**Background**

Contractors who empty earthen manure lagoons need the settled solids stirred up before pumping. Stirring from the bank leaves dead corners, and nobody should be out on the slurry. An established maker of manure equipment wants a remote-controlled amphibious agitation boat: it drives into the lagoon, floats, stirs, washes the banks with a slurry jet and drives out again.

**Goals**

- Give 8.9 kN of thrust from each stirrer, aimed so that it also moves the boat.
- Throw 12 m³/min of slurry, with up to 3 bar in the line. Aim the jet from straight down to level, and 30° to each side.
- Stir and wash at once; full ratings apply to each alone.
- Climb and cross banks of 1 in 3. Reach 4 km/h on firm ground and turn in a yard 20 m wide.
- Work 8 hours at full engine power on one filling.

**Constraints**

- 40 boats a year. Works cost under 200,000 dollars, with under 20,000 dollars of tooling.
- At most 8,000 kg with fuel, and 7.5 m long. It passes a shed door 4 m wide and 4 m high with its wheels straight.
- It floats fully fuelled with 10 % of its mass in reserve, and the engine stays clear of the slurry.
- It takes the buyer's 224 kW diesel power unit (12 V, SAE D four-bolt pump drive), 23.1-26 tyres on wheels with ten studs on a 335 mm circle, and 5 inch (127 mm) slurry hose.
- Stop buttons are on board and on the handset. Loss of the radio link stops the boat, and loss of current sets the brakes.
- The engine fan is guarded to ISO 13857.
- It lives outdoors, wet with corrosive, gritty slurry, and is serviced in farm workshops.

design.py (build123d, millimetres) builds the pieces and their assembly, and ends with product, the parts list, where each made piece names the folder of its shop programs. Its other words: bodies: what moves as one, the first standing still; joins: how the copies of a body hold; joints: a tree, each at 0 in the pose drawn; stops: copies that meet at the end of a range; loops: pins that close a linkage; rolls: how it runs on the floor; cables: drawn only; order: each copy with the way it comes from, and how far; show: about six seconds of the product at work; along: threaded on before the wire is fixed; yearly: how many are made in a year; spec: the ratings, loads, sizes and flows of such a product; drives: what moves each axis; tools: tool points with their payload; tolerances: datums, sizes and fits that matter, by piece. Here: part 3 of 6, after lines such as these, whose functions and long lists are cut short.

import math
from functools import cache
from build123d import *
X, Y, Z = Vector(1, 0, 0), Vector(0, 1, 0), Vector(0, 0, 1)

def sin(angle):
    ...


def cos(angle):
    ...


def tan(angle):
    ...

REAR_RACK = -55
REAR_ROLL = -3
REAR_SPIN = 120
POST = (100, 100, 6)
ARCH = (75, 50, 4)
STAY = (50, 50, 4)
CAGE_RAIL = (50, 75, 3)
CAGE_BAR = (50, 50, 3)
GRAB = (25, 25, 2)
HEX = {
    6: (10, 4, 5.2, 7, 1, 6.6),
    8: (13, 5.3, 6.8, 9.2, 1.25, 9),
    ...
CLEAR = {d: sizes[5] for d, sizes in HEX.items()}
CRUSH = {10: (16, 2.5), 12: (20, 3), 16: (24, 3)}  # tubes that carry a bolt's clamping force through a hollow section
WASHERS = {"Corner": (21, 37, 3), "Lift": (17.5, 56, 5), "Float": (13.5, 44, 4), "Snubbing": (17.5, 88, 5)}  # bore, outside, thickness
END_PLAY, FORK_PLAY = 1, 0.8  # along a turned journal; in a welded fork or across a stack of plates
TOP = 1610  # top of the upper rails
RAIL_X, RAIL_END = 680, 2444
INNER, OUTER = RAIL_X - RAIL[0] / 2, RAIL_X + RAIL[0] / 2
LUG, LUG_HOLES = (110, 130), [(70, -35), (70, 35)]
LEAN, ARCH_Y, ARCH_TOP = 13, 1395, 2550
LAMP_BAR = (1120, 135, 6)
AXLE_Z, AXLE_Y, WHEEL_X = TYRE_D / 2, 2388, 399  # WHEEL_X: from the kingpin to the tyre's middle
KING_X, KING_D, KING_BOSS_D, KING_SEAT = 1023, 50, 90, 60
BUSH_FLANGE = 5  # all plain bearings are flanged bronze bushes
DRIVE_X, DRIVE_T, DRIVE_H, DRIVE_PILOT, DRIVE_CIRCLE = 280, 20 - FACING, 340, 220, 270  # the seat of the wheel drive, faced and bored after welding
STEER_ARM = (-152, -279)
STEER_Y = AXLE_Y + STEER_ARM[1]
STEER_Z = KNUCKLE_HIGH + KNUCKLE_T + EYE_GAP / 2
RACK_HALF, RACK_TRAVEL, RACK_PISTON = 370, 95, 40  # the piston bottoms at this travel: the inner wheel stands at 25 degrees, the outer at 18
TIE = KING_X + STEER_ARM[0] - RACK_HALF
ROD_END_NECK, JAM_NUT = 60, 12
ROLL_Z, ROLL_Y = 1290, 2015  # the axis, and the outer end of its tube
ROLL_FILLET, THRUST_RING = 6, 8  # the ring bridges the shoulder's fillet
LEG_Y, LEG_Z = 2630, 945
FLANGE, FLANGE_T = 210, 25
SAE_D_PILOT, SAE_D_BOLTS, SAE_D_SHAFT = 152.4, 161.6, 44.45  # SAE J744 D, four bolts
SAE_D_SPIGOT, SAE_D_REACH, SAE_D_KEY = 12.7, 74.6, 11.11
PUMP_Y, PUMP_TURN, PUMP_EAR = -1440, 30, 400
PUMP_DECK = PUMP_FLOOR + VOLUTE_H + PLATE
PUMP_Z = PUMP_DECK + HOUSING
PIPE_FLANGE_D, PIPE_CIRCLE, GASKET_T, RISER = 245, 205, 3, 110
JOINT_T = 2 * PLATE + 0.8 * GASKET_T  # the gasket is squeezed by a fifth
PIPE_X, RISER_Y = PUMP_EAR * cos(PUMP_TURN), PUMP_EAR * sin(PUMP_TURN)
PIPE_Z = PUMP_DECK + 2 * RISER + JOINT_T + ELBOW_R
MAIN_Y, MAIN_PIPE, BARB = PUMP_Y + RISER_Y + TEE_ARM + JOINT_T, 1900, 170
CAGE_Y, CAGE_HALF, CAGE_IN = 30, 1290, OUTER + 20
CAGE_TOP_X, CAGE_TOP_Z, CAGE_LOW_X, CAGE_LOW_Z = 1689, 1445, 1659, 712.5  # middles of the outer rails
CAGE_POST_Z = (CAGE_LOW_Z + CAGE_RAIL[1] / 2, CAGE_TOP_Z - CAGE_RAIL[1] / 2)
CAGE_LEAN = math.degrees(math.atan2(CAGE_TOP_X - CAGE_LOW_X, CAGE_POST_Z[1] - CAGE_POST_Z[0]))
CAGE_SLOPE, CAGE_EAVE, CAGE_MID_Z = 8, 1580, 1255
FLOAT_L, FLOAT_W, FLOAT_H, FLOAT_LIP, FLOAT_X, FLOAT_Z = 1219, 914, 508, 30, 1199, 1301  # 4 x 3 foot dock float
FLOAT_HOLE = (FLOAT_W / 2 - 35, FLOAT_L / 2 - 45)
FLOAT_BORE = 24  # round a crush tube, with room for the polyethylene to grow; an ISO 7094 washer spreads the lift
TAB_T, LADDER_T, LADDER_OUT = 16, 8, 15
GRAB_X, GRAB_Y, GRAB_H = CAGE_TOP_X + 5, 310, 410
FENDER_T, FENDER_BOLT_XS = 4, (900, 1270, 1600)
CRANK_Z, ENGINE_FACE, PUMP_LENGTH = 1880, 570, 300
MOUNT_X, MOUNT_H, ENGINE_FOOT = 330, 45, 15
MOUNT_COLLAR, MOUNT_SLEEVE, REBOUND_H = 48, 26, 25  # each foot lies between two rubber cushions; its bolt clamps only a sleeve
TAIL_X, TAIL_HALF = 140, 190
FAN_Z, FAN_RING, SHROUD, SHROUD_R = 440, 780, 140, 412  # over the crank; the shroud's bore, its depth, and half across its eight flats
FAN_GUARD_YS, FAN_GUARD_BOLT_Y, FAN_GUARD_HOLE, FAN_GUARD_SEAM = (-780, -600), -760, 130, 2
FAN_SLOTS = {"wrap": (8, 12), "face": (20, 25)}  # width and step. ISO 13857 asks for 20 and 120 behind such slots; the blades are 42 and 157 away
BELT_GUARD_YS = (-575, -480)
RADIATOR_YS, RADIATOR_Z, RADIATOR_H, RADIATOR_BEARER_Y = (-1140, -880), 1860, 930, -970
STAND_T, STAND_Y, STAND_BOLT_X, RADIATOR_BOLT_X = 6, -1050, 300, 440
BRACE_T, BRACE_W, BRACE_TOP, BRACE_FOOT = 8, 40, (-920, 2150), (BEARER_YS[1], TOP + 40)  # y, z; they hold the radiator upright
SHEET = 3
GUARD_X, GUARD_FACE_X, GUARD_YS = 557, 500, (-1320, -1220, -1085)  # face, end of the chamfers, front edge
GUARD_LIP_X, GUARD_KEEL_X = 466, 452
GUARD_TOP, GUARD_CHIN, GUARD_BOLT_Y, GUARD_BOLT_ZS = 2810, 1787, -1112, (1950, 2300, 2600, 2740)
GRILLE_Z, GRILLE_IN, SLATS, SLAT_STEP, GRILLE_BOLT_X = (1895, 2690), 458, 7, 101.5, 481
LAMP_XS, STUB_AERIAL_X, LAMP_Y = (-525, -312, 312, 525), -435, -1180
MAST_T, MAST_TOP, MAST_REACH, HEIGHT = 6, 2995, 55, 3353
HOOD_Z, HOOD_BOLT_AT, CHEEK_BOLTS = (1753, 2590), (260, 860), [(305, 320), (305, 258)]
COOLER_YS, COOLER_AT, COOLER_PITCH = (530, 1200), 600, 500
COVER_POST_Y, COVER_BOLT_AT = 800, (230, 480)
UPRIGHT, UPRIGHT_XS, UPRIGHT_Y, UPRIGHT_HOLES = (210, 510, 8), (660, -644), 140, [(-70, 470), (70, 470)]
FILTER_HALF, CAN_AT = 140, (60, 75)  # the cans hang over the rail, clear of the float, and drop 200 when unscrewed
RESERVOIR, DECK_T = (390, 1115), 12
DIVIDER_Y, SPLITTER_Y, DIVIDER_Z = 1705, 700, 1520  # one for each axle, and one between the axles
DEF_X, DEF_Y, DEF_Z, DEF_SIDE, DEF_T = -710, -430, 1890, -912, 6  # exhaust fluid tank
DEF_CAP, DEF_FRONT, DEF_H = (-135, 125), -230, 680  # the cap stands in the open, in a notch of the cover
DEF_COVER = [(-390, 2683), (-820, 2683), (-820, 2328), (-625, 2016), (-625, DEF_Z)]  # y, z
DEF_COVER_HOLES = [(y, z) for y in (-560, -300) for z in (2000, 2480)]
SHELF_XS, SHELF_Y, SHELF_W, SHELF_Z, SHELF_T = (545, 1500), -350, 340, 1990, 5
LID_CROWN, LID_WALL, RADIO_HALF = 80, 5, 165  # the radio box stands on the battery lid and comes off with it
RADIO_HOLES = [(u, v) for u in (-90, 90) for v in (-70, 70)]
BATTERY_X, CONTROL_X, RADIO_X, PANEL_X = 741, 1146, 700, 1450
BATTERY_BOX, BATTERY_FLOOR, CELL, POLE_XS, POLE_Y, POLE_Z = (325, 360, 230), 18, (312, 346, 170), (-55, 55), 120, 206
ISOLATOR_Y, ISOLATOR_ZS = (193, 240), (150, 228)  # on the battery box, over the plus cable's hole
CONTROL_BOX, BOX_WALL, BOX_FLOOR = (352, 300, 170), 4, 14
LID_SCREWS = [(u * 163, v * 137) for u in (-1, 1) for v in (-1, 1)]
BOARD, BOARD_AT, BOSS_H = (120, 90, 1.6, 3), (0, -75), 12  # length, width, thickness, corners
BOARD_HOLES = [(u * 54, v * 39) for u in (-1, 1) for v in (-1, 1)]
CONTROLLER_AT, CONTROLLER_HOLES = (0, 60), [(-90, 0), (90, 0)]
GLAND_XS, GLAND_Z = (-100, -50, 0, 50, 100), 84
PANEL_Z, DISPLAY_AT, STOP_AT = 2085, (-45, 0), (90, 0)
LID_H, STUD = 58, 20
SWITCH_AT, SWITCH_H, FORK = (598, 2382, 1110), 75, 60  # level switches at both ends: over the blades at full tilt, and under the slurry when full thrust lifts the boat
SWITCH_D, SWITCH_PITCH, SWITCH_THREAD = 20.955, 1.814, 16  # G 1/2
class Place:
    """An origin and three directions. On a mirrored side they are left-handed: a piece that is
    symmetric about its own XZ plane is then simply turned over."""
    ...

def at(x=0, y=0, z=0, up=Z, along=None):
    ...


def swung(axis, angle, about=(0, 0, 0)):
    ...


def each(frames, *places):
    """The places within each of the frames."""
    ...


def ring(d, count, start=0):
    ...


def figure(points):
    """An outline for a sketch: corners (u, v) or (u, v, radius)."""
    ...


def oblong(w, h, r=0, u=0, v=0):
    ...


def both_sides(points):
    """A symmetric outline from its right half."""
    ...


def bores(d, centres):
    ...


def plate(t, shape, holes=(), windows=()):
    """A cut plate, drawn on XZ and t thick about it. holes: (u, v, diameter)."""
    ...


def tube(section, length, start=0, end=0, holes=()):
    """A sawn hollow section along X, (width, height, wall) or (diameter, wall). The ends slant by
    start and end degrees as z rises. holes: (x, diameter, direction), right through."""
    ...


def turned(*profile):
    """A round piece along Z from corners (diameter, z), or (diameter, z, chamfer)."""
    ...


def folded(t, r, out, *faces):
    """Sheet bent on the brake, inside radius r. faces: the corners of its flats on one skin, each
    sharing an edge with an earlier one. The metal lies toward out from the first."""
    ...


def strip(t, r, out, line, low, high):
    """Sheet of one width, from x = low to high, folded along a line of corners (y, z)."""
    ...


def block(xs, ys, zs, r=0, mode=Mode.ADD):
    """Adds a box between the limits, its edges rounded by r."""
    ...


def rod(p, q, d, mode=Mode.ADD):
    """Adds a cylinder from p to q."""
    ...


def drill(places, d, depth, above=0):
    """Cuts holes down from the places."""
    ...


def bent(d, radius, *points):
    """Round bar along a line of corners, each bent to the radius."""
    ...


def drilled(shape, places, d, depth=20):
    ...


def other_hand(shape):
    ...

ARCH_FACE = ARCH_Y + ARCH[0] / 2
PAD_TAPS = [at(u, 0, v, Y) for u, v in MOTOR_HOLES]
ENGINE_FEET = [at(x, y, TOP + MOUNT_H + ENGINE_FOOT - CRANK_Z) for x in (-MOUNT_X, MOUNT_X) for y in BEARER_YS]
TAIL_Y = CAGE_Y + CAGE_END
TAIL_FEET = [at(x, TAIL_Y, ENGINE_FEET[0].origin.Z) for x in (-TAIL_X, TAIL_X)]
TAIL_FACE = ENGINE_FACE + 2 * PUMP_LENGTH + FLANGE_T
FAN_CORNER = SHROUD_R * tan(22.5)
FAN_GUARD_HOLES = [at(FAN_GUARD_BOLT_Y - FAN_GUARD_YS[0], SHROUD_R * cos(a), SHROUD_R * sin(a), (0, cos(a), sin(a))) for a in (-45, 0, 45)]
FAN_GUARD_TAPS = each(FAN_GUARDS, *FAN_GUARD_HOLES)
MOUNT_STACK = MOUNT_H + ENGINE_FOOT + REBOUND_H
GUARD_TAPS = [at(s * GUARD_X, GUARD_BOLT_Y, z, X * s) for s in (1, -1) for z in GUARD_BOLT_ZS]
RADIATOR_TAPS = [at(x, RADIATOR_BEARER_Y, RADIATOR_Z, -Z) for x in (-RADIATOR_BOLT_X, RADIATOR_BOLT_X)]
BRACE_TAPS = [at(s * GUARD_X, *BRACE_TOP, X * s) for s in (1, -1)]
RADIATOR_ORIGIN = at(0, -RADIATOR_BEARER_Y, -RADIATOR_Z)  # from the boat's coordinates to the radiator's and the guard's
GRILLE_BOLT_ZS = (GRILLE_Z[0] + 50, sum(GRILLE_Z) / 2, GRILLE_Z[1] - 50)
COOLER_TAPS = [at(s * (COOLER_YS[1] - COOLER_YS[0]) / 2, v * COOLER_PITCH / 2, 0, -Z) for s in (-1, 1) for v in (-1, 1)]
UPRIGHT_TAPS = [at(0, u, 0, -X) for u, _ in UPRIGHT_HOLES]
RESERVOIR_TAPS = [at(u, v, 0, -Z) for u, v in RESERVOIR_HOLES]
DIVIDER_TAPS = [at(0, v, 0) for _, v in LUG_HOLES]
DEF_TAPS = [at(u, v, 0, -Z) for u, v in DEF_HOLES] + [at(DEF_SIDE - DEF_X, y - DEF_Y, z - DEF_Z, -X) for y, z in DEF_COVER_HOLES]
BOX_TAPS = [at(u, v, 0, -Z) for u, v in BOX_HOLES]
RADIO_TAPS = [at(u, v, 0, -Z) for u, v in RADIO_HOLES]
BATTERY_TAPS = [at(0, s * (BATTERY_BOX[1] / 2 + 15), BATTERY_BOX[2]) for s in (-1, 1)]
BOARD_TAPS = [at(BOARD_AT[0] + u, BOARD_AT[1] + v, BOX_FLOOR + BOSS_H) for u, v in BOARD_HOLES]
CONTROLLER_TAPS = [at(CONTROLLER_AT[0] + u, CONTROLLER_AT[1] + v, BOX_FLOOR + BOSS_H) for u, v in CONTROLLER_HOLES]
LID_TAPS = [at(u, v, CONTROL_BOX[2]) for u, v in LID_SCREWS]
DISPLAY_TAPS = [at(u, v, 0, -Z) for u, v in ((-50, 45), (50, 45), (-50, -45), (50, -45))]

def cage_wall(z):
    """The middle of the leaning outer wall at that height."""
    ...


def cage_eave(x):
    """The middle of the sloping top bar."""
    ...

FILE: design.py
def make_cage_inner_rail():
    return tube(CAGE_RAIL, 2 * (CAGE_HALF - CAGE_RAIL[0]))


def make_cage_centre_post():
    return tube(CAGE_BAR, FLOAT_Z - FLOAT_LIP - TAB_T - CAGE_POST_Z[0])


def make_float_tab():
    """Its origin is the bolt; the float's corner lies toward +x and +y."""
    reach = CAGE_HALF - CAGE_BAR[0] - FLOAT_L / 2 - FLOAT_HOLE[1]
    return plate(TAB_T, [(35, reach), (-50, reach), (-50, 25, 10), (-5, -22, 10), (35, -22, 10)], [(0, 0, CLEAR[12])])


def make_inner_seat():
    gap = FLOAT_L / 2 - FLOAT_HOLE[1]
    return plate(TAB_T, both_sides([(gap + 22, -32, 8), (gap + 22, 8, 10), (gap - 15, 40, 10)]), bores(CLEAR[12], [(-gap, 0), (gap, 0)]))


def make_outer_seat():
    gap = FLOAT_L / 2 - FLOAT_HOLE[1]
    back = cage_wall(FLOAT_Z - FLOAT_LIP - TAB_T) + (LADDER_OUT - LADDER_T / 2) / cos(CAGE_LEAN) - FLOAT_X - FLOAT_HOLE[0]
    shape = both_sides([(260, -back), (260, -36), (gap + 22, -36, 8), (gap + 22, 8, 10), (gap - 15, 40, 10)])
    return plate(TAB_T, shape, bores(CLEAR[12], [(-gap, 0), (gap, 0)]))


def make_ladder():
    high = (CAGE_POST_Z[1] - CAGE_POST_Z[0]) / cos(CAGE_LEAN) - 0.3
    teeth = [(u + s, 380 - 8 * (s > 0)) for u in range(-168, 168, 28) for s in (0, 14)] + [(168, 380)]
    right = [(202, 0), (340, 0), (286, 420, 200), (286, high), (180, high), (202, 380, 14)]
    left = [(-p[0], *p[1:]) for p in right]
    return plate(LADDER_T, right + teeth[::-1] + left[::-1] + [(-172, 298, 20), (172, 298, 20)])


def make_grab_post():
    return tube(GRAB, GRAB_H)


def make_float():
    """The lower float is the same, upside down; z = 0 is the face of its flange."""
    def storey(z, length, width, corner):
        a, b = width / 2, length / 2
        return Plane.XY.offset(z) * figure(both_sides([(a - corner, -b), (a, corner - b), (a, b - corner), (a - corner, b)]))

    crown = (FLOAT_L - 72, FLOAT_W - 66)
    with BuildPart() as part:
        loft([storey(FLOAT_LIP, FLOAT_L - 16, FLOAT_W - 16, 125), storey(FLOAT_H, *crown, 52)])
        fillet(part.edges().group_by(Axis.Z)[-1], 18)
        with BuildSketch(Plane.XY.offset(FLOAT_H)):  # drain grooves
            Rectangle(30, FLOAT_L)
            for s in (1, -1):
                Rectangle(30, 1250, rotation=s * math.degrees(math.atan2(crown[1], crown[0])))
        extrude(amount=-12, mode=Mode.SUBTRACT)
        for s in (1, -1):  # the recess for the middle lug
            loft([Plane.XY.offset(z) * figure([(s * (x - 60), -w / 2), (s * (x + 20), -w), (s * (x + 20), w), (s * (x - 60), w / 2)]) for z, x, w in ((FLOAT_LIP - 1, FLOAT_W / 2, 75), (FLOAT_H + 1, FLOAT_W / 2 + 5, 50))], mode=Mode.SUBTRACT)
        with BuildSketch():
            RectangleRounded(FLOAT_W, FLOAT_L, 20)
        extrude(amount=FLOAT_LIP)
        drill([at(a * FLOAT_HOLE[0], b * FLOAT_HOLE[1], FLOAT_LIP) for a in (1, -1) for b in (1, -1)], FLOAT_BORE, FLOAT_LIP)
    return part.part


def make_float_crush_tube():
    return tube(CRUSH[12], 2 * FLOAT_LIP)


def make_fender_right():
    """Its origin is the inner end of the cage's top bar, on its outer face."""
    def fold(x, out=0, *r):
        return (x - CAGE_IN, out, cage_eave(x) - CAGE_EAVE + 58 + 0.76 * out, *r)

    inner, outer = fold(CAGE_IN + 10), fold(CAGE_TOP_X + 25)
    flange = [inner, outer, (outer[0], 0, outer[2] - 100, 15), (inner[0] + 500, 0, -130, 200), (inner[0], 0, -115, 15)]
    flap = [inner, outer, fold(1556, 425, 40), fold(1425, 508, 40), fold(1352, 500, 40), fold(CAGE_IN + 10, 30)]
    return drilled(folded(FENDER_T, 6, Y, flange, flap), [at(x - CAGE_IN, 0, cage_eave(x) - CAGE_EAVE, Y) for x in FENDER_BOLT_XS], CLEAR[10], 8)


def make_fender_left():
    return other_hand(make_fender_right())


# Radiator guard, hood and covers; the guard's pieces have the radiator's origin


def guard(points, s=1):
    return [tuple(RADIATOR_ORIGIN.point((s * x, y, z))) for x, y, z in points]


def guard_cheek(x, y):
    """A point on the slope between the guard's underside and its side."""
    return (x, y, GUARD_CHIN + (x - GUARD_KEEL_X) * tan(30))


GUARD_FACE_TOP = (GUARD_FACE_X, GUARD_YS[0], GRILLE_Z[1])
GUARD_FACE_LOW = guard_cheek(GUARD_FACE_X, GUARD_YS[0])
GUARD_EAVE = [(GUARD_X, y, GUARD_TOP) for y in GUARD_YS[1:]]
GUARD_HIP = [guard_cheek(GUARD_X, y) for y in GUARD_YS[1:]]


def make_guard_side_right():
    side, corner = GUARD_EAVE + GUARD_HIP[::-1], [GUARD_FACE_TOP, GUARD_EAVE[0], GUARD_HIP[0], GUARD_FACE_LOW]
    lip = [GUARD_FACE_TOP, GUARD_FACE_LOW, guard_cheek(GUARD_LIP_X, GUARD_YS[0]), (GUARD_LIP_X, GUARD_YS[0], GRILLE_Z[1])]
    shape = drilled(folded(SHEET, 4, X, guard(side), guard(corner), guard(lip)), each([RADIATOR_ORIGIN], *GUARD_TAPS[:4]), CLEAR[8], 6)
    return drilled(shape, [RADIATOR_ORIGIN * at(GRILLE_BOLT_X, GUARD_YS[0], z, Y) for z in GRILLE_BOLT_ZS], CLEAR[6], 6)


def make_guard_side_left():
    return other_hand(make_guard_side_right())


def make_guard_top():
    top, brow = [guard(edge) + guard(edge[::-1], -1) for edge in (GUARD_EAVE, [GUARD_FACE_TOP, GUARD_EAVE[0]])]
    return drilled(folded(SHEET, 4, Z, top, brow), [RADIATOR_ORIGIN * at(x, LAMP_Y, GUARD_TOP) for x in (0, STUB_AERIAL_X, *LAMP_XS)], CLEAR[8], 6)


def make_guard_chin():
    y, relief = GUARD_YS[0], 10
    keel = [(x, v, GUARD_CHIN) for x, v in ((GUARD_KEEL_X - relief, y), (GUARD_KEEL_X - relief, y + relief), (GUARD_KEEL_X, y + relief), (GUARD_KEEL_X, GUARD_YS[2]))]
    face = [keel[0], (GUARD_KEEL_X - relief, y, GUARD_CHIN + relief), (GUARD_LIP_X, y, GUARD_CHIN + 14), (GUARD_LIP_X, y, GRILLE_Z[0] - 1)]
    cheek = [*keel[2:], *GUARD_HIP[::-1], GUARD_FACE_LOW, guard_cheek(GUARD_LIP_X, y), guard_cheek(GUARD_LIP_X - 6, y + relief)]
    return folded(SHEET, 4, -Z, guard(keel) + guard(keel[::-1], -1), guard(face) + guard(face[::-1], -1), guard(cheek), guard(cheek, -1))


def make_grille_stile():
    """An angle, X along its height; its origin is the middle of its heel."""
    half, face = (GRILLE_Z[1] - GRILLE_Z[0]) / 2, GUARD_FACE_X - GRILLE_IN - 3
    shape = strip(SHEET, 4, -Z, [(face, 0), (0, 0), (0, 100)], -half, half)
    return drilled(shape, [at(z - sum(GRILLE_Z) / 2, GRILLE_BOLT_X - GRILLE_IN) for z in GRILLE_BOLT_ZS], CLEAR[6], 6)


def make_louvre():
    half = GRILLE_IN - SHEET
    return strip(SHEET, 4, Y, [(0, -12), (0, 12), (78, 78)], -half, half)


def make_grille_rail():
    """An angle along the grille's top or foot; its origin is the middle of its heel."""
    half = GRILLE_IN - SHEET
    return strip(SHEET, 4, Y, [(0, -22), (0, 0), (50, 0)], -half, half)


def make_radiator_stand():
    low, high, t = TOP - RADIATOR_Z, 0, STAND_T
    back, front = STAND_Y - RADIATOR_BEARER_Y, 45
    web = [(400, back, low), (400, back, low + 55), (495, back, high - 70), (495, back, high)]
    mirrored = [(-x, y, z) for x, y, z in web]
    flanges = [[web[k], mirrored[k], (-web[k][0], front, web[k][2]), (web[k][0], front, web[k][2])] for k in (0, 3)]
    with BuildPart() as part:
        add(folded(t, 10, Y, web + mirrored[::-1], *flanges))
        with BuildSketch(Plane.XZ.offset(-back)):
            with Locations(*[(x, -115) for x in (-210, 0, 210)]):
                SlotOverall(90, 30)
            with Locations((-385, -120), (385, -120)):
                Circle(24)
        extrude(amount=2 * t, both=True, mode=Mode.SUBTRACT)
        drill([at(x, 0, low) for x in (-STAND_BOLT_X, STAND_BOLT_X)] + each([RADIATOR_ORIGIN], *RADIATOR_TAPS), CLEAR[12], 2 * t, 2 * t)
    return part.part


def make_radiator_brace():
    length = math.dist(BRACE_TOP, BRACE_FOOT)
    return plate(BRACE_T, oblong(length + BRACE_W, BRACE_W, 15, u=length / 2), bores(CLEAR[10], [(0, 0), (length, 0)]))


def make_brace_lug():
    return plate(BRACE_T, both_sides([(35, TOP - BRACE_FOOT[1]), (22, 22, 15)]), [(0, 0, CLEAR[10])])


def make_tail_bracket():
    """It takes the auxiliary pump's two lower bolts, and has the engine's origin."""
    low, bolt, front = ENGINE_FEET[0].origin.Z - ENGINE_FOOT, SAE_D_BOLTS / 2, TAIL_Y + POST[0] / 2
    web = [(TAIL_HALF, low), (TAIL_HALF, low + 70), (bolt + 22, 25 - bolt, 20), (bolt - 22, 25 - bolt, 15), (bolt - 28, -bolt - 12, 10)]
    foot = [(TAIL_HALF, TAIL_FACE, low), (TAIL_HALF, front, low, 25), (-TAIL_HALF, front, low, 25), (-TAIL_HALF, TAIL_FACE, low)]
    with BuildPart() as part:
        add(folded(ENGINE_FOOT, 2 * ENGINE_FOOT, Y, [(x, TAIL_FACE, *rest) for x, *rest in both_sides(web)], foot))
        drill([at(x, TAIL_FACE, -bolt, -Y) for x in (-bolt, bolt)], CLEAR[20], ENGINE_FOOT)
        drill(TAIL_FEET, MOUNT_COLLAR, ENGINE_FOOT)
    return part.part


def make_fan_guard_wrap():
    """Half of it: x runs forward from the shroud, y outward."""
    r, c, seam, depth = SHROUD_R, FAN_CORNER, FAN_GUARD_SEAM / 2, FAN_GUARD_YS[1] - FAN_GUARD_YS[0]
    wide, step = FAN_SLOTS["wrap"]
    with BuildPart() as part:
        add(strip(SHEET, 4, Z, [(seam, r), (c, r), (r, c), (r, -c), (c, -r), (seam, -r)], 0, depth))
        for angle, sides in ((90, [1]), (45, [1, -1]), (0, [1, -1]), (-45, [1, -1]), (-90, [-1])):
            way = Vector(0, cos(angle), sin(angle))
            with BuildSketch(Plane(way * r, x_dir=X, z_dir=way)):
                with Locations(*[(u, s * (c / 2 - 5)) for u in range(depth - 12, 45, -step) for s in sides]):
                    SlotOverall(140, wide, rotation=90)
            extrude(amount=SHEET, mode=Mode.SUBTRACT)
        drill(FAN_GUARD_HOLES, CLEAR[8], 1, SHEET + 1)
    return part.part


def make_fan_guard_face():
    r, seam, hole = SHROUD_R + SHEET, FAN_GUARD_SEAM / 2, FAN_GUARD_HOLE / 2
    c, (wide, step), slots = r * tan(22.5), FAN_SLOTS["face"], []
    for v in range(-15 * step, 15 * step + 1, step):
        for start, end in ((20, 138), (148, 266), (276, 394)):
            start, end = max(start, (hole + 15) * (abs(v) < hole + 25)), min(end, r + c - 30 - abs(v))
            if end - start > 40:
                slots.append(((start + end) / 2, v, end - start))
    with BuildPart() as part:
        with BuildSketch(Plane.XZ):
            add(figure([(seam, -r), (c, -r, 7), (r, -c, 7), (r, c, 7), (c, r, 7), (seam, r)]))
            Circle(hole, mode=Mode.SUBTRACT)
            for length in {slot[2] for slot in slots}:
                with Locations(*[slot[:2] for slot in slots if slot[2] == length]):
                    SlotOverall(length, wide, mode=Mode.SUBTRACT)
        extrude(amount=SHEET / 2, both=True)
    return part.part


def make_mast():
    """A flat bar with a foot for an aerial; its origin is the guard's side, under the foot."""
    foot = GUARD_BOLT_ZS[2] - 30 - MAST_TOP
    shape = strip(MAST_T, 8, Y, [(0, foot), (0, 0), (-MAST_REACH - 25, 0)], -22, 22)
    return drilled(drilled(shape, [at(0, 0, z - MAST_TOP, Y) for z in GUARD_BOLT_ZS[2:]], CLEAR[8], 8), [at(0, -MAST_REACH)], CLEAR[8], 8)


def make_front_mast():
    return drilled(strip(MAST_T, 8, Y, [(0, -120), (0, 0), (-MAST_REACH - 25, 0)], -22, 22), [at(0, -MAST_REACH)], CLEAR[8], 8)


def hood_corners(s=1):
    """The right half's corners, from the middle of the arch's face at the hood's foot."""
    def post(z, out=0):
        return (s * (RAIL_X - (z - TOP) * tan(LEAN) - ARCH[1] / 2 / cos(LEAN) + out), 0, z - HOOD_Z[0])

    foot, head, cheek = post(HOOD_Z[0]), post(HOOD_Z[1]), (s * 231, 258, 567)

    def facing(a, b):
        return (Vector(a) - Vector(b)).cross(Vector(cheek) - Vector(b)) * s

    def on(normal, x, z):
        return (s * x, cheek[1] - ((s * x - cheek[0]) * normal.X + (z - cheek[2]) * normal.Z) / normal.Y, z)

    upper = facing(foot, head)
    knee = on(upper, 585, 0)  # a crease runs from here to the cheek
    lower = facing(Vector(on(upper, 270, 163)) - Y * 35, knee)
    return dict(foot=foot, head=head, cheek=cheek, knee=knee, brow=on(upper, 385, head[2]), jaw=on(lower, 454, 0), lip=on(lower, 270, 163), flange=[post(z, 50) for z in HOOD_Z],
                port=Place(on(lower, 495, 55), lower), bolts=[Place(on(lower, *p), lower) for p in CHEEK_BOLTS])


def make_hood_front():
    r, l = hood_corners(), hood_corners(-1)
    return folded(SHEET, 4, Y, *[[r[a], r[b], l[b], l[a]] for a, b in (("lip", "cheek"), ("cheek", "brow"), ("brow", "head"))])


def hood_cheek():
    c = hood_corners()
    shape = folded(SHEET, 4, X, *[[c[k] for k in face] for face in (("foot", "head", "brow", "cheek", "knee"), ("cheek", "lip", "jaw", "knee"))], [c["head"], c["foot"], *c["flange"]])
    return drilled(shape, [at(RAIL_X - s * sin(LEAN), 0, TOP + s * cos(LEAN) - HOOD_Z[0], Y) for s in HOOD_BOLT_AT], CLEAR[10], 6)


def make_hood_cheek_right():
    return drilled(drilled(hood_cheek(), [hood_corners()["port"]], 45, 6), hood_corners()["bolts"], CLEAR[8], 6)


def make_hood_cheek_left():
    return other_hand(hood_cheek())


def make_side_cover():
    """u runs forward from the arch, v up its leg."""
    post = COVER_POST_Y - ARCH_Y
    shape = [(36, 170, 10), (36, 560, 10), (post - 20, 560, 30), (post - 200, 400, 30), (post - 330, 170, 10)]
    return plate(SHEET, shape, bores(CLEAR[10], [(u, v) for u in (0, post) for v in COVER_BOLT_AT]))


def make_def_tray():
    shape = strip(DEF_T, 10, -Z, [(180, 0), (-190, 0), (-190, -70)], -140, 140)
    return drilled(shape, DEF_TAPS[:4], CLEAR[8], 10)


def def_cover_line():
    return [(y - DEF_Y, z - DEF_Z) for y, z in DEF_COVER]


def make_def_cover_wrap():
    return strip(SHEET, 4, -Z, def_cover_line(), 0, -DEF_SIDE - GUARD_X - 25)


def make_def_cover_side():
    line, front = def_cover_line(), DEF_FRONT - DEF_Y
    notch = [(front, 0), (front, DEF_H - 10, 10), (line[0][0] + 20, DEF_H - 10, 10)]
    return plate(SHEET, [line[0], *[(*p, 7) for p in line[1:-1]], line[-1], *notch], bores(CLEAR[8], [(y - DEF_Y, z - DEF_Z) for y, z in DEF_COVER_HOLES]))


def make_shelf():
    """Its origin is the middle of its inner end, on top."""
    half, length = SHELF_W / 2, SHELF_XS[1] - SHELF_XS[0]
    top = [(0, half, 0), (length, half, 0), (length, -half, 0), (0, -half, 0)]
    sides = [[(0, y, 0), (length, y, 0), (length, y, -35), (length - 210, y, -112, 40), (300, y, -125, 40), (0, y, -140)] for y in (half, -half)]
    with BuildPart() as part:
        add(folded(SHELF_T, 8, -Z, top, *sides))
        drill([at(x - SHELF_XS[0]) * tap for x in (BATTERY_X, CONTROL_X) for tap in BOX_TAPS], CLEAR[8], 10, 10)
        with BuildSketch(Plane.XZ):
            with Locations((375, -75)):
                SlotOverall(130, 44)
            with Locations((90, -80)):
                Circle(24)
            with Locations((590, -65), (720, -65)):
                Circle(12)
        extrude(amount=SHELF_W, both=True, mode=Mode.SUBTRACT)
    return part.part


def make_display_hood():
    half, high = SHELF_W / 2 - 20, 192
    top = [(-84, half, high), (138, half, high), (138, -half, high), (-84, -half, high)]
    return folded(SHEET, 4, Z, top, *[[(-84, y, high), (138, y, high), (70, y, 35, 20), (40, y, 0), (-84, y, 0)] for y in (half, -half)])


def make_display_panel():
    half, middle = SHELF_W / 2 - 20, PANEL_Z - SHELF_Z
    holes = [(DISPLAY_AT[0], middle, 40), (STOP_AT[0], middle, 22.3)] + bores(CLEAR[6], [(DISPLAY_AT[0] + tap.origin.X, middle + tap.origin.Y) for tap in DISPLAY_TAPS])
    return plate(SHEET, both_sides([(half, 0), (half, 192, 5)]), holes)


# Bought units of the power plant


def make_engine():
    foot = ENGINE_FEET[0].origin.Z
    with BuildPart() as part:
        block((-165, 165), (-430, 440), (-190, 350), 20)  # crankcase
        block((-145, 145), (-310, 280), (-330, -170), 35)  # sump
        block((-150, 150), (-420, 420), (340, 500), 12)  # head
        block((-115, 115), (-400, 400), (480, 600), 35)  # rocker cover
        block((-215, 215), (-480, -420), (-150, 420), 25)  # gear case
        rod((0, 420, 0), (0, ENGINE_FACE - 30, 0), 490)  # SAE 2 flywheel housing
        rod((0, 420, 0), (0, ENGINE_FACE, 0), 440)
        for y in range(-350, 351, 140):
            block((-185, 185), (y - 12, y + 12), (-150, 300))  # ribs
            rod((140, y, 430), (205, y, 430), 56)  # exhaust ports
        rod((205, -380, 430), (205, 380, 430), 74)  # manifold
        for y in (-90, 200):  # two turbochargers in series
            rod((310, y - 75, 520), (310, y + 75, 520), 110)
            for s in (-1, 1):
                add(Solid.make_torus(62, 38, Plane((310, y + s * 55, 520), z_dir=Y)))
            rod((205, y, 430), (300, y - 30, 500), 62)
            rod((310, y - 7, 520), (310, y + 7, 520), 150)  # band clamp
        rod((310, -20, 520), (310, 130, 520), 96)
        rod((310, 270, 520), (310, 330, 520), 110)  # air inlet
        rod((310, 55, 520), (310, 55, 800), 84)  # exhaust pipe and its bellows
        for z in range(660, 761, 20):
            rod((310, 55, z), (310, 55, z + 10), 98)
        for y in range(-350, 351, 140):  # bolts of the rocker cover
            rod((-55, y + 40, 590), (-55, y + 40, 608), 18)
        rod((20, 60, 590), (20, 60, 630), 60)  # oil filler
        for u, v in ring(466, 12, 15):  # bolts of the flywheel housing
            rod((u, ENGINE_FACE - 32, v), (u, ENGINE_FACE - 22, v), 17)
        block((-200, -100), (-425, -350), (480, 560), 12)  # thermostat housing
        block((-250, -140), (-340, 340), (380, 490), 25)  # inlet manifold
        block((-215, -160), (-120, 160), (20, 270), 8)  # engine controller
        rod((-245, -300, 60), (-245, -300, 300), 115)  # fuel filter
        block((-250, -160), (-330, -270), (250, 320))
        rod((235, -150, -60), (235, -150, 200), 125)  # oil filter
        block((160, 250), (-190, -110), (170, 250))
        rod((225, 170, -70), (225, 430, -70), 115)  # starter
        rod((265, -520, 280), (265, -300, 280), 155)  # alternator
        rod((0, -545, 0), (0, -470, 0), 240)  # damper
        rod((0, -800, FAN_Z), (0, -400, FAN_Z), 95)  # fan drive
        rod((0, -540, FAN_Z), (0, -490, FAN_Z), 200)
        for k in range(8):
            add(Pos(0, -790, FAN_Z) * Rot(0, 45 * k, 0) * Rot(0, 0, 28) * Solid.make_box(130, 5, 335, Plane((-65, -2.5, 30))))
        for y in (-300, 270):  # brackets of the exhaust treatment
            block((-120, 330), (y - 40, y + 40), (590, 620))
            block((250, 330), (y - 40, y + 40), (590, 800))
        block((-120, -40), (230, 310), (590, 800))
        block((-200, 40), (400, 760), (390, 420))  # and of the air cleaner
        for place in ENGINE_FEET:
            x, y, _ = place.origin
            block((math.copysign(150, x), math.copysign(MOUNT_X + 45, x)), (y - 45, y + 45), (foot - ENGINE_FOOT, foot))
            block((math.copysign(150, x), math.copysign(MOUNT_X - 50, x)), (y - 45, y + 45), (foot, -100))
        drill(ENGINE_FEET, MOUNT_COLLAR, ENGINE_FOOT)
        pump_pad(ENGINE_FACE)
    return part.part


def pump_pad(y):
    drill([at(0, y) * tap for tap in PAD_TAPS], 20, 32)
    rod((0, y, 0), (0, y - 14, 0), SAE_D_PILOT, Mode.SUBTRACT)
    rod((0, y, 0), (0, y - SAE_D_REACH - 3, 0), SAE_D_SHAFT, Mode.SUBTRACT)

def make_exhaust_treatment():
    with BuildPart() as part:
        rod((-330, 270, 1030), (400, 270, 1030), 330)  # particulate filter
        fillet(part.edges(), 35)
        for x in (-260, -60, 140, 330):
            rod((x - 12, 270, 1030), (x + 12, 270, 1030), 346)
        rod((390, 270, 1030), (415, 270, 1030), 190)
        for u, v in ring(230, 8):  # bolts of the end cap
            rod((390, 270 + u, 1030 + v), (410, 270 + u, 1030 + v), 18)
        rod((290, -640, 985), (290, 200, 985), 215)  # mixer and catalyst
        for y in range(-560, 61, 155):
            rod((290, y - 8, 985), (290, y + 8, 985), 227)
        for u, v in ring(215, 4):  # seams of its heat shield
            rod((290 + u, -560, 985 + v), (290 + u, 60, 985 + v), 8)
        add(bent(150, 110, (290, -630, 985), (290, -770, 985), (-120, -770, 985), (-120, -560, 985)))
        rod((-120, -580, 985), (-120, 40, 985), 260)
        add(bent(100, 110, (-120, -30, 1050), (-120, -30, 1300), (-120, -190, 1340)))  # tail pipe
        rod((310, 55, 800), (310, 55, 900), 84)  # inlet and its band clamp
        rod((310, 55, 800), (310, 55, 820), 104)
        for x, y in ((290, -300), (290, 270), (-80, 270)):
            block((x - 40, x + 40), (y - 40, y + 40), (800, 900))
    return part.part


def make_air_cleaner():
    with BuildPart() as part:
        rod((-290, 700, 590), (200, 700, 590), 320)
        fillet(part.edges(), 25)
        rod((110, 700, 590), (135, 700, 590), 336)
        block((-200, 40), (640, 760), (420, 480))
        rod((-80, 700, 700), (-80, 700, 830), 150)
        add(Pos(-80, 700, 820) * turned((0, 0), (300, 0), (380, 15), (380, 55, 14), (0, 75)))  # rain cap
        add(bent(125, 80, (190, 700, 590), (310, 700, 590), (310, 460, 520), (310, 330, 520)))
        for y in (338, 410):  # band clamps
            rod((310, y, 520), (310, y + 16, 520), 133)
    return part.part


def make_belt_guard():
    """It covers the damper, the fan's pulley, the alternator's and their belt."""
    front, back = BELT_GUARD_YS
    with BuildPart() as part:
        with BuildSketch(Plane.XZ.offset(-back)):
            add(figure([(u, v, 50) for u, v in ((-150, -150), (150, -150), (370, 220), (370, 350), (110, 570), (-130, 570))]))
        extrude(amount=back - front)
        offset(amount=-2, mode=Mode.SUBTRACT)
        rod((0, front, FAN_Z), (0, back, FAN_Z), 105, Mode.SUBTRACT)
        for x, z, d in ((0, 0, 250), (265, 280, 165)):
            rod((x, back - 5, z), (x, back, z), d, Mode.SUBTRACT)
    return part.part


def make_engine_mount():
    """The cushion under the foot; its collar fills the foot's hole."""
    top = MOUNT_H + ENGINE_FOOT
    return turned((MOUNT_SLEEVE, 0), (88, 0, 3), (80, MOUNT_H / 2), (88, MOUNT_H, 3), (MOUNT_COLLAR, MOUNT_H), (MOUNT_COLLAR, top, 1), (MOUNT_SLEEVE, top))


def make_mount_sleeve():
    return turned((CLEAR[16], 0), (MOUNT_SLEEVE, 0), (MOUNT_SLEEVE, MOUNT_STACK, 1), (CLEAR[16], MOUNT_STACK))


def make_rebound_cushion():
    return turned((MOUNT_SLEEVE, 0), (84, 0, 3), (76, REBOUND_H, 3), (MOUNT_SLEEVE, REBOUND_H))


def make_hydrostatic_pump():
    """Along Y from its flange, with a through drive for the next pump."""
    with BuildPart() as part:
        block((-102, 102), (0, FLANGE_T), (-102, 102))
        block((-102, 102), (PUMP_LENGTH - 40, PUMP_LENGTH), (-102, 102))
        fillet(part.edges().filter_by(Axis.Y), 20)
        rod((0, 0, 0), (0, PUMP_LENGTH, 0), 156)
        block((-120, 120), (110, 245), (-115, 115), 18)
        block((-70, 70), (105, 205), (110, 175), 8)  # servo control and its solenoids
        rod((-130, 155, 148), (130, 155, 148), 44)
        rod((0, 0, 0), (0, -SAE_D_SPIGOT, 0), SAE_D_PILOT - 0.05)
        rod((0, 0, 0), (0, -SAE_D_REACH, 0), SAE_D_SHAFT - 0.05)
        drill([at(0, FLANGE_T) * tap for tap in PAD_TAPS], CLEAR[20], FLANGE_T)
        pump_pad(PUMP_LENGTH)
    return part.part


def make_propeller_pump():
    # With the flow divider that is flanged under its ports, and the screw that stops its reverse stroke at half
    pump = make_hydrostatic_pump()
    with BuildPart() as part:
        add(pump)
        block((-100, 100), (128, 228), (-165, -115))
        rod((-135, 178, -140), (135, 178, -140), 40)  # spool caps
        rod((-110, 178, 0), (-150, 178, 0), 24)  # the stop screw, under its cap
    return part.part


def make_travel_pump():
    # With the diverter valve that is flanged under its ports, and the brake valve on its charge port
    pump = make_hydrostatic_pump()
    with BuildPart() as part:
        add(pump)
        block((-100, 100), (128, 228), (-185, -115))
        rod((-100, 178, -150), (-150, 178, -150), 44)  # solenoid
        block((-165, -118), (165, 225), (-85, -25), 3)  # brake valve
        rod((-215, 195, -55), (-160, 195, -55), 36)  # and its solenoid
    return part.part


def make_auxiliary_pump():
    with BuildPart() as part:
        block((-102, 102), (0, FLANGE_T), (-102, 102))
        fillet(part.edges().filter_by(Axis.Y), 20)
        block((-58, 58), (10, 170), (-80, 80), 25)
        block((-45, 45), (150, 240), (-55, 55), 18)  # the section for the cooler's fan
        rod((0, 0, 0), (0, -SAE_D_SPIGOT, 0), SAE_D_PILOT - 0.05)
        rod((0, 0, 0), (0, -SAE_D_REACH, 0), SAE_D_SHAFT - 0.05)
        drill([at(0, FLANGE_T) * tap for tap in PAD_TAPS], CLEAR[20], FLANGE_T)
    return part.part


def make_radiator():
    back, front = (y - RADIATOR_BEARER_Y for y in RADIATOR_YS)
    with BuildPart() as part:
        block((-GUARD_X, GUARD_X), (back, front), (0, RADIATOR_H), 4)
        block((-490, 490), (back, back + 25), (70, RADIATOR_H - 70), mode=Mode.SUBTRACT)  # the core lies back
        with BuildSketch(Plane.XZ.offset(-front)) as shroud:
            with Locations((0, CRANK_Z + FAN_Z - RADIATOR_Z)):
                RegularPolygon(SHROUD_R, 8, major_radius=False, rotation=22.5)
                fillet(shroud.vertices(), 10)
                Circle(FAN_RING / 2, mode=Mode.SUBTRACT)
        extrude(amount=-SHROUD)
        drill(each([RADIATOR_ORIGIN], *FAN_GUARD_TAPS), 8, 17)
        block((-250, 250), (-80, front), (RADIATOR_H, RADIATOR_H + 55), 15)  # header tank
        rod((0, 10, RADIATOR_H), (0, 10, RADIATOR_H + 80), 70)
        for y in (-70, 60):  # bolts of the side plates
            for z in (420, 620, 820):
                rod((-GUARD_X - 6, y, z), (GUARD_X + 6, y, z), 16)
        drill(each([RADIATOR_ORIGIN], *GUARD_TAPS), 8, 25)
        drill(each([RADIATOR_ORIGIN], *RADIATOR_TAPS), 12, 25)
        drill(each([RADIATOR_ORIGIN], *BRACE_TAPS), 10, 22)
    return part.part


def make_oil_cooler():
    """z runs outward from its back."""
    with BuildPart() as part:
        block((-385, 385), (-345, 345), (0, 120), 6)
        add(turned((640, 110), (660, 110), (660, 165), (640, 165)))  # fan ring
        rod((0, 0, 110), (0, 0, 235), 95)  # fan motor
        rod((0, 0, 170), (0, 0, 182), 190)
        for k in range(7):
            add(Rot(0, 0, 360 * k / 7) * Pos(0, 0, 143) * Rot(16, 0, 0) * Solid.make_box(260, 110, 4, Plane((25, -55, -2))))
        add([turned((d - 6, 166), (d + 6, 166), (d + 6, 172), (d - 6, 172)) for d in range(240, 641, 50)])  # wire guard
        add([Rot(0, 0, 30 * k) * Solid.make_box(240, 7, 16, Plane((88, -3.5, 160))) for k in range(12)])
        for u, v in ring(690, 4, 45):  # the guard's clips
            rod((u, v, 110), (u, v, 170), 32)
        drill(COOLER_TAPS, 10, 25)
    return part.part


def make_oil_filters():
    """Two spin-on cans under one head; x runs outward from its seat."""
    with BuildPart() as part:
        block((0, 115), (-FILTER_HALF, FILTER_HALF), (-30, 30), 6)
        for s in (-1, 1):
            add(Pos(CAN_AT[0], s * CAN_AT[1]) * turned((0, -25), (112, -25, 4), (112, -265, 14), (0, -265)))
        drill(UPRIGHT_TAPS, 10, 22)
    return part.part


def make_valve_bank():
    with BuildPart() as part:
        block((0, 90), (-210, 210), (-110, 25), 4)
        for k in range(8):
            y = (k - 3.5) * 44
            block((10, 100), (y - 19, y + 19), (-120, 35))
            rod((55, y, 30), (55, y, 110), 36)  # solenoids
            rod((55, y, -115), (55, y, -190), 36)
        drill(UPRIGHT_TAPS, 10, 22)
    return part.part


def make_flow_divider():
    """Without current its bypass is open, and the wheels take what oil they need in a turn."""
    with BuildPart() as part:
        block((-60, 55), (-60, 60), (-110, 0), 5)
        for x in (-28, 28):
            rod((x, -100, -60), (x, 100, -60), 36)
        rod((0, 0, -105), (0, 0, -120), 27)  # bypass valve and its solenoid
        rod((0, 0, -120), (0, 0, -170), 40)
        drill(DIVIDER_TAPS, 16, 30)
    return part.part


def make_reservoir():
    with BuildPart() as part:
        block((-135, 135), (-155, 55), (0, 24), 4)
        add(turned((0, 10), (200, 10), (200, 110), (335, 150), (335, 935), (354, 935), (354, 950, 2), (290, 950), (290, 962), (110, 985), (110, 1020), (0, 1020)))
        for z in (330, 800):
            add(turned((330, z), (345, z), (345, z + 40), (330, z + 40)))  # straps
        rod((80, -70, 960), (80, -70, 1060), 60)  # breather
        for u, v in ring(322, 8, 22.5):  # the lid's bolts
            rod((u, v, 950), (u, v, 958), 16)
        block((160, 180), (-16, 16), (560, 740), 5)  # sight glass
        drill(RESERVOIR_TAPS, 10, 20)
    return part.part


def make_def_tank():
    with BuildPart() as part:
        block((DEF_SIDE - DEF_X, 125), (-175, 185), (0, DEF_H), 25)
        add(Pos(*DEF_CAP, DEF_H) * turned((0, -10), (60, -10), (60, 25), (80, 25, 2), (80, 55, 6), (0, 55)))  # neck and cap
        drill(DEF_TAPS, 8, 18)
    return part.part


# Electrics


def tub(size, floor, wall, draft=0):
    w, d, h = size
    with BuildSketch() as foot:
        RectangleRounded(w, d, 14)
    extrude(foot.sketch, amount=h, taper=-draft)
    extrude(Plane.XY.offset(floor) * figure(oblong(w - 2 * wall, d - 2 * wall, 14 - wall)), amount=h, taper=-draft, mode=Mode.SUBTRACT)


def make_battery_box():
    w, d, h = BATTERY_BOX
    with BuildPart() as part:
        tub(BATTERY_BOX, BATTERY_FLOOR + 20, BOX_WALL, 2)
        for x in (-110, 0, 110):
            for s in (-1, 1):
                block((x - 10, x + 10), (s * (d / 2 - 1), s * (d / 2 + 13)), (0, h - 30), 3)  # ribs
                block((s * (w / 2 - 1), s * (w / 2 + 13)), (x - 10, x + 10), (0, h - 30), 3)
        block((POLE_XS[0] - 40, POLE_XS[0] + 40), (d / 2 + 3, ISOLATOR_Y[0]), ISOLATOR_ZS)  # the isolator's seat
        for tap in BATTERY_TAPS:
            rod(tap.origin - Z * 30, tap.origin, 28)
        block((-CELL[0] / 2 - 0.5, CELL[0] / 2 + 0.5), (-CELL[1] / 2 - 0.5, CELL[1] / 2 + 0.5), (BATTERY_FLOOR, h), mode=Mode.SUBTRACT)
        drill(BOX_TAPS, 8, 16)
        drill(BATTERY_TAPS, 6, 16)
        drill([at(x, d / 2 + 20, POLE_Z, Y) for x in POLE_XS], 28, 40)
    return part.part


def make_battery_isolator():
    # It has the box's origin. Its key, which turns, is drawn fast to it
    x, face, z = POLE_XS[0], ISOLATOR_Y[1], sum(ISOLATOR_ZS) / 2
    with BuildPart() as part:
        block((x - 38, x + 38), ISOLATOR_Y, ISOLATOR_ZS)
        fillet(part.edges().filter_by(Axis.Y), 8)
        rod((x, face, z), (x, face + 8, z), 48)
        block((x - 6, x + 6), (face, face + 26), (z - 24, z + 24), 3)
    return part.part


def make_battery_lid():
    """Its four posts hold the battery down; its crown carries the radio box."""
    radio = at(RADIO_X - BATTERY_X, 0, LID_CROWN)
    with BuildPart() as part:
        block((-178, 198), (-210, 210), (0, 42), 12)
        block((-175, 112), (-178, 178), (10, LID_CROWN), 12)
        block((-155, 155), (-170, 170), (0, 37), mode=Mode.SUBTRACT)
        block((-155, 95), (-105, 105), (0, LID_CROWN - LID_WALL), mode=Mode.SUBTRACT)
        for u, v in oblong(250, 250):
            rod((u, v, 40), (u, v, BATTERY_FLOOR + CELL[2] - BATTERY_BOX[2]), 24)
        drill([at(tap.origin.X, tap.origin.Y, 42) for tap in BATTERY_TAPS], CLEAR[6], 42)
        drill([at(tap.origin.X, tap.origin.Y, 42) for tap in BATTERY_TAPS], 20, 34)
        drill([radio * at(u, v) for u, v in RADIO_HOLES], CLEAR[8], LID_WALL)
    return part.part


def make_battery():
    with BuildPart() as part:
        block((-CELL[0] / 2, CELL[0] / 2), (-CELL[1] / 2, CELL[1] / 2), (0, CELL[2]), 10)
        for x in POLE_XS:
            rod((x, POLE_Y, CELL[2] - 5), (x, POLE_Y, CELL[2] + 32), 18)
    return part.part


def make_radio_box():
    with BuildPart() as part:
        block((-148, 148), (-RADIO_HALF, RADIO_HALF), (0, 175), 10)
        block((-153, 153), (-RADIO_HALF - 7, RADIO_HALF + 7), (165, 208), 8)
        drill(RADIO_TAPS, 8, 16)
    return part.part


def make_control_box():
    with BuildPart() as part:
        tub(CONTROL_BOX, BOX_FLOOR, BOX_WALL)
        for tap in LID_TAPS:
            rod((tap.origin.X, tap.origin.Y, BOX_FLOOR), tap.origin, 22)
        for tap in BOARD_TAPS + CONTROLLER_TAPS:
            rod(tap.origin - Z * BOSS_H, tap.origin, 8 if tap in BOARD_TAPS else 16)
        for u, v in oblong(CONTROL_BOX[0] + 10, 170):  # hinge and latch lugs
            block((u - 7, u + 7), (v - 20, v + 20), (CONTROL_BOX[2] - 42, CONTROL_BOX[2] - 2), 3)
        for x in GLAND_XS:  # cable glands
            rod((x, CONTROL_BOX[1] / 2 - 1, GLAND_Z), (x, CONTROL_BOX[1] / 2 + 22, GLAND_Z), 30)
        drill([at(x, CONTROL_BOX[1] / 2 + 22, GLAND_Z, Y) for x in GLAND_XS], 17, 30)
        drill(BOX_TAPS, 8, 13)
        drill(LID_TAPS + CONTROLLER_TAPS, 6, 16)
        drill(BOARD_TAPS, 3, 10)
    return part.part


def make_control_lid():
    w, d, _ = CONTROL_BOX
    with BuildPart() as part:
        with BuildSketch():
            RectangleRounded(w + 16, d + 16, 18)
        extrude(amount=LID_H)
        chamfer(part.edges().group_by(Axis.Z)[-1], 5)
        block((-w / 2 + 26, w / 2 - 26), (-d / 2 + 8, d / 2 - 8), (0, LID_H - BOX_WALL), mode=Mode.SUBTRACT)
        drill([at(u, v, LID_H) for u, v in LID_SCREWS], CLEAR[6], LID_H)
        drill([at(u, v, LID_H) for u, v in LID_SCREWS], 12, LID_H - 8)
    return part.part


def make_relay_board():
    with BuildPart() as part:
        with BuildSketch():
            RectangleRounded(*BOARD[:2], BOARD[3])
            with Locations(*BOARD_HOLES):
                Circle(1.6, mode=Mode.SUBTRACT)
        extrude(amount=BOARD[2])
    return part.part


def make_controller():
    with BuildPart() as part:
        block((-102, 102), (-20, 20), (0, 8))
        block((-78, 78), (-62, 62), (0, 48), 6)
        for x in GLAND_XS[1:4]:
            block((x - 21, x + 21), (10, 52), (45, 70), 3)  # keyed plugs
        drill([at(u, v, 8) for u, v in CONTROLLER_HOLES], CLEAR[6], 8)
    return part.part


def make_display():
    with BuildPart() as part:
        block((-85, 85), (-65, 65), (0, 40), 8)
        block((-65, 65), (-35, 50), (38, 40), mode=Mode.SUBTRACT)
        rod((0, 0, 0), (0, 0, -22), 30)
        drill(DISPLAY_TAPS, 6, 14)
    return part.part


def make_stop_button():
    return turned((0, -14), (22, -14), (22, 0), (30, 0), (30, 12), (20, 12), (20, 24), (40, 24), (40, 36, 4), (0, 39))


def make_stop_contacts():
    with BuildPart() as part:
        block((-20, 20), (-16, 16), (-52, -SHEET), 3)
        rod((0, 0, 0), (0, 0, -17), 22, Mode.SUBTRACT)
    return part.part


def make_level_switch():
    """Its fork hangs through the bracket; its plug is on top."""
    with BuildPart() as part:
        add(turned((0, SWITCH_H), (24, SWITCH_H, 2), (24, 0), (SWITCH_D, 0), (SWITCH_D, -SWITCH_THREAD, 1), (0, -SWITCH_THREAD)))
        with BuildSketch():
            RegularPolygon(13.5, 6, major_radius=False)
        extrude(amount=12)
        for s in (-1, 1):
            block((s * 3, s * 7), (-5, 5), (-FORK, 1 - SWITCH_THREAD))
    return part.part


def stud():
    rod((0, 0, 0), (0, 0, -STUD), 8)


def make_work_lamp():
    """It shines toward -Y."""
    with BuildPart() as part:
        block((-41, 41), (-32, 22), (14, 88), 7)
        block((-33, 33), (-32, -28), (22, 80), mode=Mode.SUBTRACT)
        for x in (-28, -14, 0, 14, 28):
            block((x - 2, x + 2), (20, 36), (22, 80))  # fins
        block((-45, 45), (-12, 12), (0, 4))
        for s in (-1, 1):
            block((s * 40, s * 45), (-12, 12), (0, 60))
        stud()
    return part.part


def make_lamp_lens():
    with BuildPart() as part:
        block((-33, 33), (-32, -28), (22, 80))
    return part.part


def make_camera():
    with BuildPart() as part:
        with BuildSketch(Plane.YZ):
            add(figure([(35, 0), (35, 22), (-75, 112, 8), (-160, 92), (-125, 48), (-45, 0)]))
        extrude(amount=70, both=True)
        with BuildSketch(Plane.YZ):
            add(figure([(-80, 106), (-165, 86), (-128, 52), (-100, 50)]))
        extrude(amount=66, both=True, mode=Mode.SUBTRACT)  # under the visor
        rod((0, -80, 82), (0, -122, 70), 34)
        stud()
    return part.part


def make_satellite_receiver():
    return turned((0, -STUD), (8, -STUD), (8, 0), (32, 0), (32, 16), (84, 22), (84, 30), (80, 32), (76, 112, 8), (0, 114))


def make_whip_aerial():
    tip = HEIGHT - MAST_TOP - MAST_T
    return turned((0, -STUD), (8, -STUD), (8, 0), (44, 0), (40, 22), (14, 40), (10, 120), (4, 125), (3, tip), (0, tip))


def make_stub_aerial():
    return turned((0, -STUD), (8, -STUD), (8, 0), (30, 0), (30, 14), (12, 24), (6, 30), (5, 120), (0, 122))


# Fasteners


@cache
def make_bolt(d, length):
    flats, head = HEX[d][:2]
    with BuildPart() as part:
        with BuildSketch():
            RegularPolygon(flats / 2, 6, major_radius=False)
        extrude(amount=head)
        rod((0, 0, 0), (0, 0, -length), d)
    return part.part


@cache
def make_cap_screw(d, length, head_d, head):
    with BuildPart() as part:
        rod((0, 0, 0), (0, 0, head), head_d)
        with BuildSketch(Plane.XY.offset(head)):
            RegularPolygon(0.4 * d, 6, major_radius=False)
        extrude(amount=-head / 2, mode=Mode.SUBTRACT)
        rod((0, 0, 0), (0, 0, -length), d)
    return part.part


def nut(d, flats, high, collar):
    with BuildPart() as part:
        with BuildSketch():
            RegularPolygon(flats / 2, 6, major_radius=False)
        extrude(amount=high)
        rod((0, 0, 0), (0, 0, collar), 0.9 * flats)
        rod((0, 0, 0), (0, 0, collar), d, Mode.SUBTRACT)
    return part.part


def make_washer(joint):
    bore, outside, t = WASHERS[joint]
    return turned((bore, 0), (outside, 0), (outside, t), (bore, t))


def make_nut(d):
    return nut(d, HEX[d][0], HEX[d][2], HEX[d][2])


@cache
def make_lock_nut(d):
    return nut(d, HEX[d][0], *HEX[d][2:4])


def make_jam_nut():
    return nut(24, 36, JAM_NUT, JAM_NUT)


# Where the copies stand

BOAT = [Place()]
SIDES = [Place(x=X * s, y=Y) for s in (1, -1)]  # right, left
ENDS = [Place(), Place(x=-X)]  # front, rear
CORNERS = each(SIDES, Place(), Place(y=-Y))  # right front, right rear, left front, left rear
CAGES = each(SIDES, at(y=CAGE_Y))
CAGE_ENDS = each(CAGES, Place(), Place(y=-Y))
LEANING = Place((RAIL_X, 0, TOP), (cos(LEAN), 0, sin(LEAN)), (-sin(LEAN), 0, cos(LEAN)))  # x runs up the arch's leg, z outward
CAGE_UP = Vector(sin(CAGE_LEAN), 0, cos(CAGE_LEAN))


def leaning(y, up=0, out=0):
    return at(y=y) * LEANING * at(up, 0, out)


def knuckle_angle(shift):
    """How far a knuckle turns when its end of the steering rod moves outward by shift."""
    arm, to_rod = Vector(STEER_ARM), Vector(RACK_HALF + shift - KING_X, STEER_ARM[1])
    opening = math.acos((arm.length**2 + to_rod.length**2 - TIE**2) / (2 * arm.length * to_rod.length))
    return math.degrees(math.atan2(to_rod.Y, to_rod.X) + opening - math.atan2(arm.Y, arm.X))


SHIFTS = [0, -REAR_RACK, 0, REAR_RACK]
RACKS = [end * at(shift, STEER_Y, STEER_Z) for end, shift in zip(ENDS, (0, REAR_RACK))]
KINGPINS = each(CORNERS, at(KING_X, AXLE_Y))
KNUCKLES = [king * swung(Z, knuckle_angle(shift)) for king, shift in zip(KINGPINS, SHIFTS)]
DRIVES = each(KNUCKLES, at(DRIVE_X + DRIVE_T, 0, AXLE_Z, X))
WHEELS = each(KNUCKLES, at(WHEEL_X, 0, AXLE_Z, X))
TIE_INNER = [corner * at(RACK_HALF + shift, STEER_Y, STEER_Z) for corner, shift in zip(CORNERS, SHIFTS)]
TIE_OUTER = each(KNUCKLES, at(*STEER_ARM, STEER_Z))
TIES = [Place(a.origin, b.origin - a.origin, Z.cross(b.origin - a.origin)) for a, b in zip(TIE_INNER, TIE_OUTER)]
ROD_ENDS = each(TIES, Place(), at(z=TIE, up=-Z))
ARMS = [end * swung(Y, roll, (0, 0, ROLL_Z)) for end, roll in zip(ENDS, (0, REAR_ROLL))]
ROLL_SHAFTS = each(ARMS, at(0, ROLL_Y + BUSH_FLANGE + END_PLAY / 2 + THRUST_RING, ROLL_Z, Y))
LEGS = each(ARMS, at(0, LEG_Y, LEG_Z))
PUMP = at(0, PUMP_Y, PUMP_Z, along=-X)
SPINDLES = [*LEGS, PUMP]
SPINS = [spindle * swung(Z, turn) for spindle, turn in zip(SPINDLES, (0, REAR_SPIN, 0))]
RISERS = [at(s * PIPE_X, PUMP_Y + s * RISER_Y, PUMP_DECK) for s in (1, -1)]
PIPE_JOINTS = each(RISERS, at(z=RISER)) + [at(-PIPE_X, MAIN_Y - JOINT_T, PIPE_Z, Y)]  # z runs with the flow
RADIATOR = at(0, RADIATOR_BEARER_Y, RADIATOR_Z)
HOOD = at(0, ARCH_FACE, HOOD_Z[0])
COOLER = SIDES[1] * leaning(sum(COOLER_YS) / 2, COOLER_AT, STAY[1] / 2) * Place(x=Y)
VALVES, FILTERS = (at(x - UPRIGHT[2] / 2, UPRIGHT_Y, TOP + UPRIGHT_HOLES[0][1], along=-X) for x in UPRIGHT_XS)
DIVIDERS = [at(INNER - LUG_HOLES[0][0], y, DIVIDER_Z, along=X * math.copysign(1, y)) for y in (DIVIDER_Y, -DIVIDER_Y, SPLITTER_Y)]
OIL_TANK, DEF_TANK = at(*RESERVOIR, TOP + DECK_T), at(DEF_X, DEF_Y, DEF_Z)
BATTERY, CONTROL, RADIO = at(BATTERY_X, SHELF_Y, SHELF_Z), at(CONTROL_X, SHELF_Y, SHELF_Z), at(RADIO_X, SHELF_Y, SHELF_Z + BATTERY_BOX[2] + LID_CROWN)
DISPLAY, STOP = (at(PANEL_X + SHEET / 2, SHELF_Y + u, PANEL_Z + v, X) for u, v in (DISPLAY_AT, STOP_AT))
MASTS = [at(s * (GUARD_X + SHEET), GUARD_BOLT_Y, MAST_TOP, along=-Y * s) for s in (1, -1)]
LAMP_BAR_TOP = ARCH_TOP + ARCH[1] + LAMP_BAR[2]
